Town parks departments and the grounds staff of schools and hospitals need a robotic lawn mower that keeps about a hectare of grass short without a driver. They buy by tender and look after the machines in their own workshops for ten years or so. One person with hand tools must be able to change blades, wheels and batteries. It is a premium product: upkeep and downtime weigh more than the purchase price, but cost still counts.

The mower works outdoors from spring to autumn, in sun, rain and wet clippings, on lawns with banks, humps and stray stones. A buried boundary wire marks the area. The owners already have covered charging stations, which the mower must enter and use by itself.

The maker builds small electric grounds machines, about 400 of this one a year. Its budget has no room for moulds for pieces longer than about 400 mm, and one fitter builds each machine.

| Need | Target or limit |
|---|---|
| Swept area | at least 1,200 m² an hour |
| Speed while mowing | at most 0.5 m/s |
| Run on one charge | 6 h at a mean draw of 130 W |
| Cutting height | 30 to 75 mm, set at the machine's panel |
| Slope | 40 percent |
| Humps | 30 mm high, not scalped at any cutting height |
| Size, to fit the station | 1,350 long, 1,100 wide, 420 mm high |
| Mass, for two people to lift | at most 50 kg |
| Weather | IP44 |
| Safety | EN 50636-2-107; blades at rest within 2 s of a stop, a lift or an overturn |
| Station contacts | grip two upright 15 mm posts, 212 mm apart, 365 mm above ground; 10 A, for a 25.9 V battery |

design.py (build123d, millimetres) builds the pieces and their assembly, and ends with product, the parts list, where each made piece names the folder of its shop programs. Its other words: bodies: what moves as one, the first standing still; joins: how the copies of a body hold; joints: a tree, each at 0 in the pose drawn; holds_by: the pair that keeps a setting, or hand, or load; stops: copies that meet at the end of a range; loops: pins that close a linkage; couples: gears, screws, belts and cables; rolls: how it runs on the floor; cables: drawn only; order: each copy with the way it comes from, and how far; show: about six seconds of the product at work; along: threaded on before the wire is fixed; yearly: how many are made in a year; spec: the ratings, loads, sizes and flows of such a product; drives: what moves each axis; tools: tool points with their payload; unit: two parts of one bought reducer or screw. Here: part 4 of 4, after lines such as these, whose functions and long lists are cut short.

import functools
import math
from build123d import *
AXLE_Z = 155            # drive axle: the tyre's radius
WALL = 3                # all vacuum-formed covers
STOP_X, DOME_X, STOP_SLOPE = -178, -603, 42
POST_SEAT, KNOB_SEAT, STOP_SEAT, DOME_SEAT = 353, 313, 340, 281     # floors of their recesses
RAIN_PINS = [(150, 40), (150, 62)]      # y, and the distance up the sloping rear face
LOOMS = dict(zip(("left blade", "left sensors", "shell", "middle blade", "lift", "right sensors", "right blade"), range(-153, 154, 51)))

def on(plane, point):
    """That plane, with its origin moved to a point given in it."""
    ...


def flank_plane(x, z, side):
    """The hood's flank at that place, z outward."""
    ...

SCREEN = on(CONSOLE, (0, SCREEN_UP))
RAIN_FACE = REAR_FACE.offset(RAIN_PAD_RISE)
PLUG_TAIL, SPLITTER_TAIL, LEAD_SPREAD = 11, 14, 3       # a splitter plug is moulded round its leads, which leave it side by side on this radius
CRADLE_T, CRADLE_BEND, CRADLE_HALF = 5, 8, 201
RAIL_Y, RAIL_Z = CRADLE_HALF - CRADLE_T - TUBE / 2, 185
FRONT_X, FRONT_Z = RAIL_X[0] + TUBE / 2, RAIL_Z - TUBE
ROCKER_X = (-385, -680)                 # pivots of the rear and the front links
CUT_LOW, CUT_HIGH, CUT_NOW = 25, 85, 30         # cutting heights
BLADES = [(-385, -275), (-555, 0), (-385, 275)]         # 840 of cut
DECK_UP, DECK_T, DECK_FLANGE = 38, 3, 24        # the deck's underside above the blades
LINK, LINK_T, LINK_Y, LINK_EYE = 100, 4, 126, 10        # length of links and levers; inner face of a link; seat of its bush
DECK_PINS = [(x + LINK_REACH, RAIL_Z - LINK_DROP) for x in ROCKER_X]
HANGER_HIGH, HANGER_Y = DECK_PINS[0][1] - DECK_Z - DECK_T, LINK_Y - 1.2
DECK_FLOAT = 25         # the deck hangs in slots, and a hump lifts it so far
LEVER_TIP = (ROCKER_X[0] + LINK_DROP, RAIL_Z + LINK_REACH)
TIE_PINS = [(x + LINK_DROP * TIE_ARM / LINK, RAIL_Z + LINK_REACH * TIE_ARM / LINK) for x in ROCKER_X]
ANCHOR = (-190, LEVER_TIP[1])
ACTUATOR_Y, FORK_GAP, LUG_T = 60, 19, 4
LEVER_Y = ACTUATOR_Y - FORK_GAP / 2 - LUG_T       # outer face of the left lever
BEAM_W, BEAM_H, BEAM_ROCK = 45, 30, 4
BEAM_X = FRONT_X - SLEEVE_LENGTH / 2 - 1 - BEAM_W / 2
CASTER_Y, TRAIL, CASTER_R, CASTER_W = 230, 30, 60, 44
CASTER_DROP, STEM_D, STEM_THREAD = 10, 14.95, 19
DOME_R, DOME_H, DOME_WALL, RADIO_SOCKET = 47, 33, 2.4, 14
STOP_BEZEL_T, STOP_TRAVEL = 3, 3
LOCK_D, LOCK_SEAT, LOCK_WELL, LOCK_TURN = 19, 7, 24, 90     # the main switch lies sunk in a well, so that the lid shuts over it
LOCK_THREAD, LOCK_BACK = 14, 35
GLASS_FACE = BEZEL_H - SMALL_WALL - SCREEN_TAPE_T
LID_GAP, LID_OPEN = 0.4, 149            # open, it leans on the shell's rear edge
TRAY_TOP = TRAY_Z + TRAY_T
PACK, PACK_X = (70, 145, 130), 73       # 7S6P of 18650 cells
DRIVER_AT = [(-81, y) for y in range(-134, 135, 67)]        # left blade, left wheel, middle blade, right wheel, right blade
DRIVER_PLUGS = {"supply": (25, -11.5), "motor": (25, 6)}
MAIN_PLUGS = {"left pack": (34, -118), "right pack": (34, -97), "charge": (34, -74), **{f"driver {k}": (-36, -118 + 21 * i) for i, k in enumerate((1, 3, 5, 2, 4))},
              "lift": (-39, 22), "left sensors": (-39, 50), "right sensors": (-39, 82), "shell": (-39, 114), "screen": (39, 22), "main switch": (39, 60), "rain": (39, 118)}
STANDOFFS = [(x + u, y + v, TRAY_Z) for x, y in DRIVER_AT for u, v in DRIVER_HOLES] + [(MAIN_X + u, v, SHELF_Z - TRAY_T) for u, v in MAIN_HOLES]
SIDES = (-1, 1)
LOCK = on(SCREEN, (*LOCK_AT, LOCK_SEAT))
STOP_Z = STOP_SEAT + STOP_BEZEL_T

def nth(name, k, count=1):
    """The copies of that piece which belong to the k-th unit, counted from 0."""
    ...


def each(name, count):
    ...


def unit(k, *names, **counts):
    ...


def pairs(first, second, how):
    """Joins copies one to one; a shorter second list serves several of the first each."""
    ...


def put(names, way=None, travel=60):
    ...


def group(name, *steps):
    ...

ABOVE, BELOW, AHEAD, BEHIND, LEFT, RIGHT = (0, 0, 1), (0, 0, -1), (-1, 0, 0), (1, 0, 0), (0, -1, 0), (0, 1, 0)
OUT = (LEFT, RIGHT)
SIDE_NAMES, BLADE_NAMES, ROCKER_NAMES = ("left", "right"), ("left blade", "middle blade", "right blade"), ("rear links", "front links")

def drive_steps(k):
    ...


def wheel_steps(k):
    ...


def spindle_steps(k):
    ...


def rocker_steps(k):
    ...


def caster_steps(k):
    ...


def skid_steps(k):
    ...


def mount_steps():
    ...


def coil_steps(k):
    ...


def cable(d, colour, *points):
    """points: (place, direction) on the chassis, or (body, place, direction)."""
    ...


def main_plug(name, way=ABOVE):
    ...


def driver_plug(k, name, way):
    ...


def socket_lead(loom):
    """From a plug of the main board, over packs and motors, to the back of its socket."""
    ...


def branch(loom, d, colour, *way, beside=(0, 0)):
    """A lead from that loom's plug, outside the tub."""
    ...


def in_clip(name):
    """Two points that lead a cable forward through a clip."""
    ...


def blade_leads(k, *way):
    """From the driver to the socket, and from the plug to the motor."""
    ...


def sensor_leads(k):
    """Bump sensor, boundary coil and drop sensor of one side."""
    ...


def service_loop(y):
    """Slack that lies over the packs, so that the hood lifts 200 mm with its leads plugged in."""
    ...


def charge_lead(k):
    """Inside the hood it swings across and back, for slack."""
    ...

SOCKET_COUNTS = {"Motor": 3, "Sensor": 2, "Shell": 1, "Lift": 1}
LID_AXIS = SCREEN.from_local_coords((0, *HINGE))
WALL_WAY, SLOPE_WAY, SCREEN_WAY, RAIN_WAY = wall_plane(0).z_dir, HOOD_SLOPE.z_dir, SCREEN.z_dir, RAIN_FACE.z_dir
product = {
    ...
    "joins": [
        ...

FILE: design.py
        ["Screen tape-1", "Screen bezel-1", "glue"], ["Touch screen-1", "Screen tape-1", "glue"],
        ["Radio module-1", "Shell-1", "glue"], ["Hood seal-1", "Tub-1", "glue"], ["Screen gasket-1", "Hood-1", "glue"],
        *pairs(each("Strap pad", 2), ["Battery strap-1"], "glue"), ["Fence tape-1", "Pack fence-1", "glue"],
    ],
    "joints": [
        *[{"name": f"{side} {what}", "type": "hinge", "on": "chassis", "moves": f"{side} {body}", "at": [0, s * y, AXLE_Z], "axis": [0, -1, 0]}
          for s, side in zip(SIDES, SIDE_NAMES) for what, body, y in (("drive", "wheel", CRADLE_HALF + 48), ("motor", "rotor", CRADLE_HALF - 120))],
        {"name": "actuator swing", "type": "hinge", "on": "chassis", "moves": "actuator", "at": [ANCHOR[0], ACTUATOR_Y, ANCHOR[1]], "axis": [0, 1, 0]},
        {"name": "cutting height", "type": "slide", "on": "actuator", "moves": "actuator rod", "at": [ANCHOR[0] - 120, ACTUATOR_Y, ANCHOR[1]], "axis": [-1, 0, 0], "range": [CUT_LOW - CUT_NOW, CUT_HIGH - CUT_NOW]},
        *[{"name": name, "type": "hinge", "on": "chassis", "moves": name, "at": [x, 0, RAIL_Z], "axis": [0, -1, 0]} for name, x in zip(ROCKER_NAMES, ROCKER_X)],
        {"name": "tie rod", "type": "hinge", "on": "rear links", "moves": "tie rod", "at": [TIE_PINS[0][0], LEVER_Y + LINK_T / 2, TIE_PINS[0][1]], "axis": [0, 1, 0]},
        {"name": "deck pins", "type": "hinge", "on": "rear links", "moves": "deck pins", "at": [DECK_PINS[0][0], -LINK_Y - LINK_T / 2, DECK_PINS[0][1]], "axis": [0, 1, 0]},
        {"name": "deck float", "type": "slide", "on": "deck pins", "moves": "deck", "at": [DECK_PINS[0][0], DECK_T / 2 - HANGER_Y, DECK_PINS[0][1]], "axis": [0, 0, 1], "range": [0, DECK_FLOAT], "holds_by": "load"},
        *[{"name": name, "type": "hinge", "on": "deck", "moves": name, "at": [x, y, CUT_NOW + 66], "axis": [0, 0, -1]} for name, (x, y) in zip(BLADE_NAMES, BLADES)],
        {"name": "beam rock", "type": "hinge", "on": "chassis", "moves": "beam", "at": [BEAM_X, 0, FRONT_Z], "axis": [1, 0, 0], "range": [-BEAM_ROCK, BEAM_ROCK], "holds_by": "load"},
        *[{"name": f"{side} swivel", "type": "hinge", "on": "beam", "moves": f"{side} rings", "at": [BEAM_X, s * CASTER_Y, FRONT_Z], "axis": [0, 0, 1]} for s, side in zip(SIDES, SIDE_NAMES)],
        *[{"name": f"{side} drop", "type": "slide", "on": f"{side} rings", "moves": f"{side} fork", "at": [BEAM_X, s * CASTER_Y, FRONT_Z], "axis": [0, 0, -1], "range": [0, CASTER_DROP], "holds_by": "load"}
          for s, side in zip(SIDES, SIDE_NAMES)],
        *[{"name": f"{side} caster", "type": "hinge", "on": f"{side} fork", "moves": f"{side} caster", "at": [BEAM_X + TRAIL, s * CASTER_Y, CASTER_R], "axis": [0, -1, 0]} for s, side in zip(SIDES, SIDE_NAMES)],
        {"name": "screen lid", "type": "hinge", "on": "chassis", "moves": "lid", "at": list(LID_AXIS), "axis": [0, -1, 0], "range": [0, LID_OPEN], "holds_by": ["Hinge pin-1", "Screen lid-1"]},
        {"name": "main switch", "type": "hinge", "on": "chassis", "moves": "key barrel", "at": list(LOCK.origin), "axis": list(-SCREEN_WAY), "range": [0, LOCK_TURN], "holds_by": ["Main switch-1", "Key barrel-1"]},
        # The button keeps no setting: a spring inside the switch brings it back, and the controller keeps the stop until the screen restarts it
        {"name": "stop", "type": "slide", "on": "chassis", "moves": "stop button", "at": [STOP_X, 0, STOP_Z], "axis": [0, 0, -1], "range": [0, STOP_TRAVEL], "holds_by": ["Stop switch-1", "Stop button-1"]},
    ],
    "loops": [{"between": ["actuator rod", "rear links"], "at": [LEVER_TIP[0], ACTUATOR_Y, LEVER_TIP[1]], "axis": [0, 1, 0]},
              {"between": ["tie rod", "front links"], "at": [TIE_PINS[1][0], LEVER_Y + LINK_T / 2, TIE_PINS[1][1]], "axis": [0, 1, 0]},
              {"between": ["deck", "front links"], "type": "slot", "along": [0, 0, 1], "at": [DECK_PINS[1][0], DECK_T / 2 - HANGER_Y, DECK_PINS[1][1]], "axis": [0, 1, 0]}],
    "stops": [*[{"joint": "beam rock", "at": s * BEAM_ROCK, "between": ["Front beam-1", "Stop screw-1"]} for s in SIDES],
              *[{"joint": "deck float", "at": at, "between": ["Hanger-1", "Link pin-1"]} for at in (0, DECK_FLOAT)],
              *[{"joint": f"{side} drop", "at": at, "between": [f"{piece}-{k + 1}", f"Swivel bearing inner-{2 * k + ring}"]}
                for k, side in enumerate(SIDE_NAMES) for at, piece, ring in ((0, "Caster stem", 1), (CASTER_DROP, "Stem washer", 2))],
              *[{"joint": "screen lid", "at": at, "between": ["Screen lid-1", other]} for at, other in ((0, "Hood-1"), (LID_OPEN, "Shell-1"))]],
    "couples": [{"follows": f"{side} motor", "drive": f"{side} drive", "ratio": 70, "between": unit(k, "Wheel rotor", "Gearbox output"), "unit": True} for k, side in enumerate(SIDE_NAMES)],
    # Wheels: 0.38 N m x 70 x 0.9; the drivers' limit of 7.5 A gives the peak. Blades: 100 W at 3000 rpm, 9 A at the peak.
    # The controller keeps to 0.45 m/s, on the way home too, which leaves 4.6 J for the shell's mounts and buffers.
    # The lift has no brake: its screw locks itself
    "drives": [*[{"joint": f"{side} drive", "by": unit(k, "Wheel motor", "Wheel rotor"), "rated": 23.9, "peak": 35, "speed": 257, "brake": True} for k, side in enumerate(SIDE_NAMES)],
               *[{"joint": name, "by": unit(k, "Blade stator", "Blade rotor"), "rated": 0.3, "peak": 0.7, "speed": 18000, "brake": False} for k, name in enumerate(BLADE_NAMES)],
               {"joint": "cutting height", "by": ["Lift actuator-1", "Actuator rod-1"], "rated": 500, "peak": 500, "speed": 5, "brake": True}],
    "tools": [{"on": "Blade-2", "at": [*BLADES[1], CUT_NOW], "payload_kg": 0}],
    "rolls": {"along": [-1, 0, 0], "wheels": [*[[f"{side} drive", f"Tyre-{k + 1}"] for k, side in enumerate(SIDE_NAMES)], *[[f"{side} caster", f"Caster wheel-{k + 1}"] for k, side in enumerate(SIDE_NAMES)]]},

    # Rails:   VBAT    two packs in parallel, 25.9 V (29.4 V charged), each with its own protection and fuse: 27 A at the rated loads, 44 A with all drives at their peak.
    #                  Charged with 10 A from the posts through a 15 A fuse and three diodes
    #          VM1..5  one for each driver: VBAT through a 10 A fuse and a 16 A relay of its own, charged beforehand through 220 ohms. Each driver reads its rail, and reports a contact that sticks
    #          KEYED   VBAT through a 2 A fuse and a delay relay, 0.7 A: the drivers' logic and gates, and the converter. The delay relay lets go 3 s after the main switch opens.
    #                  The main switch itself feeds the relays' coils, on through the stop button, and a small relay that opens the stop line. With the key off no relay can close, and after 3 s nothing draws current
    #          +5V     step-down converter on the main board, 2 A: screen, radio, bump and drop sensors;   +3V3 from it: controller, tilt sensor, CAN, coil boards
    # Wheel motors, 5.8 A and 7.5 A at the peak, with Hall sensors: driver boards 2 and 4, 10-core leads, of which two cores release the brake with 0.3 A from VM2 and VM4. Blade motors, 4.5 A and 9 A: driver boards 1, 3 and 5, 8-core leads.
    # Each driver takes VM, KEYED, CAN and a stop line by a 6-core lead. A resistor in that line tells it its place; when the stop button's second contact opens the line, it brakes by shorting its phases.
    # Lift actuator, 1 A from VM4, with counter: bridge on the main board, 5-core lead.
    # Bump sensors read a sideways shift of the shell as a bump and a rise as a lift, and are zeroed at each start. A dropped caster, a broken lead, or drive wheels that spin free stop the blades.
    # The looms plug into the tub's front wall. On the main board no two signal plugs are alike. The leads of stop button and radio end in M12 plugs, and have slack for lifting the shell;
    "cables": [
        *[cable(6, "red", ((PACK_X + 24, s * 100, TRAY_TOP + PACK[2]), ABOVE), ((150, -110 if s < 0 else 0, 290), (1, -(s > 0) * 2, 0)), main_plug(f"{side} pack", BELOW)) for s, side in zip(SIDES, SIDE_NAMES)],
        *[charge_lead(k) for k in (0, 1)],
        *[cable(6, "grey", main_plug(f"driver {k + 1}"), ((85, MAIN_PLUGS[f"driver {k + 1}"][1], 256), AHEAD), ((-50, DRIVER_AT[k][1] - 12, 195), (-0.3, 0, -1)), driver_plug(k, "supply", BELOW)) for k in range(5)],
        *[cable(7, "black", driver_plug(2 + s, "motor", ABOVE), ((-27.2, DRIVER_AT[2 + s][1] + DRIVER_PLUGS["motor"][1], AXLE_Z - 12.7), (0.9, 0, 0.42))) for s in SIDES],
        *[lead for s in SIDES for lead in blade_leads(1 + s, ((-222, s * 151, 150), AHEAD), ((-256, s * 150, 190), ABOVE), ((-310, s * 220, 262), (-1, s, 0)))],
        *blade_leads(1, ((-225, 3, 152), AHEAD), ((-330, 17, 208), AHEAD), *in_clip("middle blade"), ((-473, 13, 233), ABOVE), ((-502, 4, 262), AHEAD)),
        *map(socket_lead, ("left sensors", "shell", "lift", "right sensors")),
        branch("lift", 5, "black", ((-228, 58, 152), AHEAD), ((-262, 84, 210), ABOVE), ("actuator", (-262, ACTUATOR_Y + 38, ANCHOR[1] - 18), ABOVE)),
        branch("shell", 4.5, "black", ((-225, -44, 152), AHEAD), ((-262, -25, 195), (-0.6, 0, 1)), ((-345, -22, 250), (0, -0.3, 1)), ((-300, -30, 290), BEHIND),
               ((-215, -12, 256), BEHIND), ((STOP_X, 0, STOP_Z - 40), ABOVE), beside=(LEAD_SPREAD, 0)),
        branch("shell", 4.5, "black", ((-225, -51, 152), AHEAD), ((-330, -51, 207), AHEAD), *in_clip("radio"),
               ((-520, -85, 228), (-1, -0.3, 0.2)), ((-625, -80, 234), (-1, 0.6, 0)), ((-635, -28, 232), (0.5, 1, 0)), ((DOME_X, 0, DOME_SEAT - RADIO_SOCKET), ABOVE), beside=(-LEAD_SPREAD, 0)),
        *sensor_leads(0), *sensor_leads(1),
        cable(4, "grey", main_plug("screen"), *service_loop(10), (SCREEN.from_local_coords((10, 0, GLASS_FACE - 14)), SCREEN_WAY)),
        cable(4, "black", main_plug("main switch"), *service_loop(66), (LOCK.from_local_coords((0, 0, -LOCK_BACK)), SCREEN_WAY)),
        *[cable(2, "white", main_plug("rain"), *service_loop(130 + 4 * k), ((172, 174, 290), (1, 0.5, 0)), (on(RAIN_FACE, p).from_local_coords((17, 0, -WALL - 3.5)), LEFT)) for k, p in enumerate(RAIN_PINS)],
    ],
    "order": [
        put("Cradle-1"), put(nth("Clinch nut", 0, 4), RIGHT, 10), put(nth("Clinch nut", 1, 4), LEFT, 10), *[put(unit(k, "Rear spacer", "Front spacer"), OUT[k], 10) for k in (0, 1)],
        group("tub", put("Tub-1"), put("Grommet-1", LEFT, 15), put("Grommet-2", RIGHT, 15),
              put([c for kind, n in SOCKET_COUNTS.items() for c in each(f"{kind} socket", n)], -WALL_WAY, 25), put(each("Socket nut", len(LOOMS)), WALL_WAY, 20),
              put("Vent-1", WALL_WAY, 20), put("Vent nut-1", -WALL_WAY, 20), put("Hood seal-1", ABOVE, 20)),
        put("@tub", ABOVE, 170),
        group("tray", put("Tray-1"), put(each("Standoff", len(STANDOFFS)) + each("Pack stud", 4), BELOW, 15), put(each("Tray stud", 4), ABOVE, 25), put(each("Stud seal", 4), BELOW, 20),
              put("Pack fence-1", ABOVE, 20), put(each("Fence nut", 2), ABOVE, 20), put("Fence tape-1", BEHIND, 10), put(each("Strap pillar", 2), ABOVE, 20),
              put(each("Pillar pad", 2), ABOVE, 140)),
        put("@tray", ABOVE, 200), put(each("Tray nut", 4), BELOW, 20),
        put(each("Driver board", 5) + ["Main board-1"], ABOVE, 170), put(each("Board screw", len(STANDOFFS)), ABOVE, 30),
        *drive_steps(0), *drive_steps(1),
        group("frame", put("Cross tube-1"), put(each("Actuator lug", 2), ABOVE, 20), put("Rail-1", LEFT, 20), put("Cross tube-2", RIGHT, 20), put("Rail-2", RIGHT, 20),
              put("Front tube-1", BELOW, 20), put(["Pivot sleeve-1", "Stop sleeve-1"], AHEAD, 40)),
        put("@frame", AHEAD, 110), put(nth("Rail screw", 0, 2), RIGHT, 50), put(nth("Rail screw", 1, 2), LEFT, 50), put(nth("Rail nut", 0, 2), LEFT, 20), put(nth("Rail nut", 1, 2), RIGHT, 20),
        group("beam", put("Front beam-1"), put("Beam bush-1", BEHIND, 20), put("Beam bush-2", AHEAD, 20), put(each("Nose buffer", 2), AHEAD, 25), *caster_steps(0), *caster_steps(1)),
        put("Stop screw-1", AHEAD), put("Stop screw nut-1", BEHIND, 25), put("@beam", AHEAD, 40), put("Pivot pin-1", AHEAD, 100), put("Pivot circlip-1", BEHIND, 10),
        put(["Large cable clip-1", *each("Small cable clip", 3)], ABOVE, 20), put(each("Small cable clip", 5)[3:], BELOW, 20), put(nth("Clip screw", 0, 4), ABOVE, 20), put(nth("Clip screw", 2, 2), BELOW, 20),
        *mount_steps(), *coil_steps(0), *coil_steps(1), *rocker_steps(0), *rocker_steps(1),
        put("Tie rod-1", LEFT, 10), put(nth("Link pin", 2, 2), LEFT, 15), put(nth("Link clip", 2, 2), ABOVE, 15),
        group("deck", put("Deck-1"), put(each("Deck bar", 2), ABOVE, 20), put(each("Hanger", 2), ABOVE, 40), *spindle_steps(0), *spindle_steps(1), *spindle_steps(2), *skid_steps(0), *skid_steps(1)),
        put("@deck", BELOW, 150), put(each("Link pin", 4)[::2], RIGHT, 15), put(each("Link pin", 4)[1::2], LEFT, 15), put(each("Link clip", 4), ABOVE, 15),
        group("actuator", put(["Lift actuator-1", "Actuator rod-1"]), put(each("Eye bush", 2), LEFT, 20)),
        put("@actuator", ABOVE), put(each("Clevis pin", 2), LEFT, 35), put(each("Clevis clip", 2), ABOVE, 15),
        put([c for kind, n in SOCKET_COUNTS.items() for c in each(f"{kind} plug", n)], WALL_WAY, 15),
        put("Battery pack-1", ABOVE, 180), put("Battery pack-2", ABOVE, 180),
        group("strap", put("Battery strap-1"), put(each("Strap pad", 2), BELOW, 20)), put("@strap", ABOVE), put(each("Strap screw", 2), ABOVE, 30),
        group("screen", put("Screen bezel-1"), put("Screen tape-1", -SCREEN_WAY, 20), put("Touch screen-1", -SCREEN_WAY, 20), put(["Main switch-1", "Key barrel-1"], SCREEN_WAY, 45), put("Main switch nut-1", -SCREEN_WAY, 40),
              put("Screen lid-1", SCREEN_WAY, 20), put("Hinge pin-1", LEFT, 20), put("Hinge pin-2", RIGHT, 20)),
        group("hood", put("Hood-1"), put("Screen gasket-1", SCREEN_WAY, 10), put("@screen", SCREEN_WAY, 40), put(each("Bezel screw", 4), -SCREEN_WAY, 20),
              put(each("Rain pin collar", 2), RAIN_WAY, 10), put(each("Rain pin", 2), RAIN_WAY, 25), *[put(each(f"Rain pin {name}", 2), -RAIN_WAY, 15) for name in ("seal", "lug", "nut")],
              put(each("Hood gland", 2), SLOPE_WAY, 20), put(each("Hood gland nut", 2), -SLOPE_WAY, 15),
              put(nth("Rubber mount", 1, 2), ABOVE, 30), put(each("Mount washer", 2), BELOW, 25), put(each("Mount nut", 2), BELOW, 25)),
        put("@hood", ABOVE, 120),
        *[put(names, flank_plane(0, 0, s).z_dir, 20) for k, s in enumerate(SIDES) for names in (each("Hood washer", 4)[k::2], unit(k, "Rear hood screw", "Front hood screw"))],
        *wheel_steps(0), *wheel_steps(1), put(each("Blade", 3), BELOW, 15), put(each("Blade screw", 12), BELOW, 15),
        *[put(each(name, 2), ABOVE, 20) for name in ("Cable lug", "Post spring", "Post washer")],
        group("shell", put("Shell-1"), put("Stop bezel-1", ABOVE, 20), put(["Stop switch-1", "Stop button-1"], ABOVE), put("Stop nut-1", BELOW, 45),
              put("Radio module-1", ABOVE, 30), put("Antenna dome-1", ABOVE, 30), put(each("Dome screw", 2), BELOW, 20)),
        put("@shell", ABOVE, 320), put(each("Knob spring", 2), ABOVE, 20), put(each("Shell knob", 2) + each("Charging post", 2), ABOVE, 30),
    ],
    "show": [{"move": {"screen lid": 110}, "seconds": 0.6}, {"move": {"main switch": LOCK_TURN}, "seconds": 0.3}, {"move": {"screen lid": 0, "cutting height": CUT_HIGH - CUT_NOW}, "seconds": 1.2},
             {"move": {"cutting height": 10, **dict.fromkeys(BLADE_NAMES, 900)}, "seconds": 1},
             {"move": {"roll": 1500, **dict.fromkeys(BLADE_NAMES, 6300)}, "seconds": 3.5, "steady": True},
             {"move": {"stop": STOP_TRAVEL, **dict.fromkeys(BLADE_NAMES, 6480)}, "seconds": 0.5}],
    "spec": {"size": [1200, 977, 372], "grams": 47500, "volts": 25.9, "watts": 130, "ip": 44, "run_hours": 6},
}
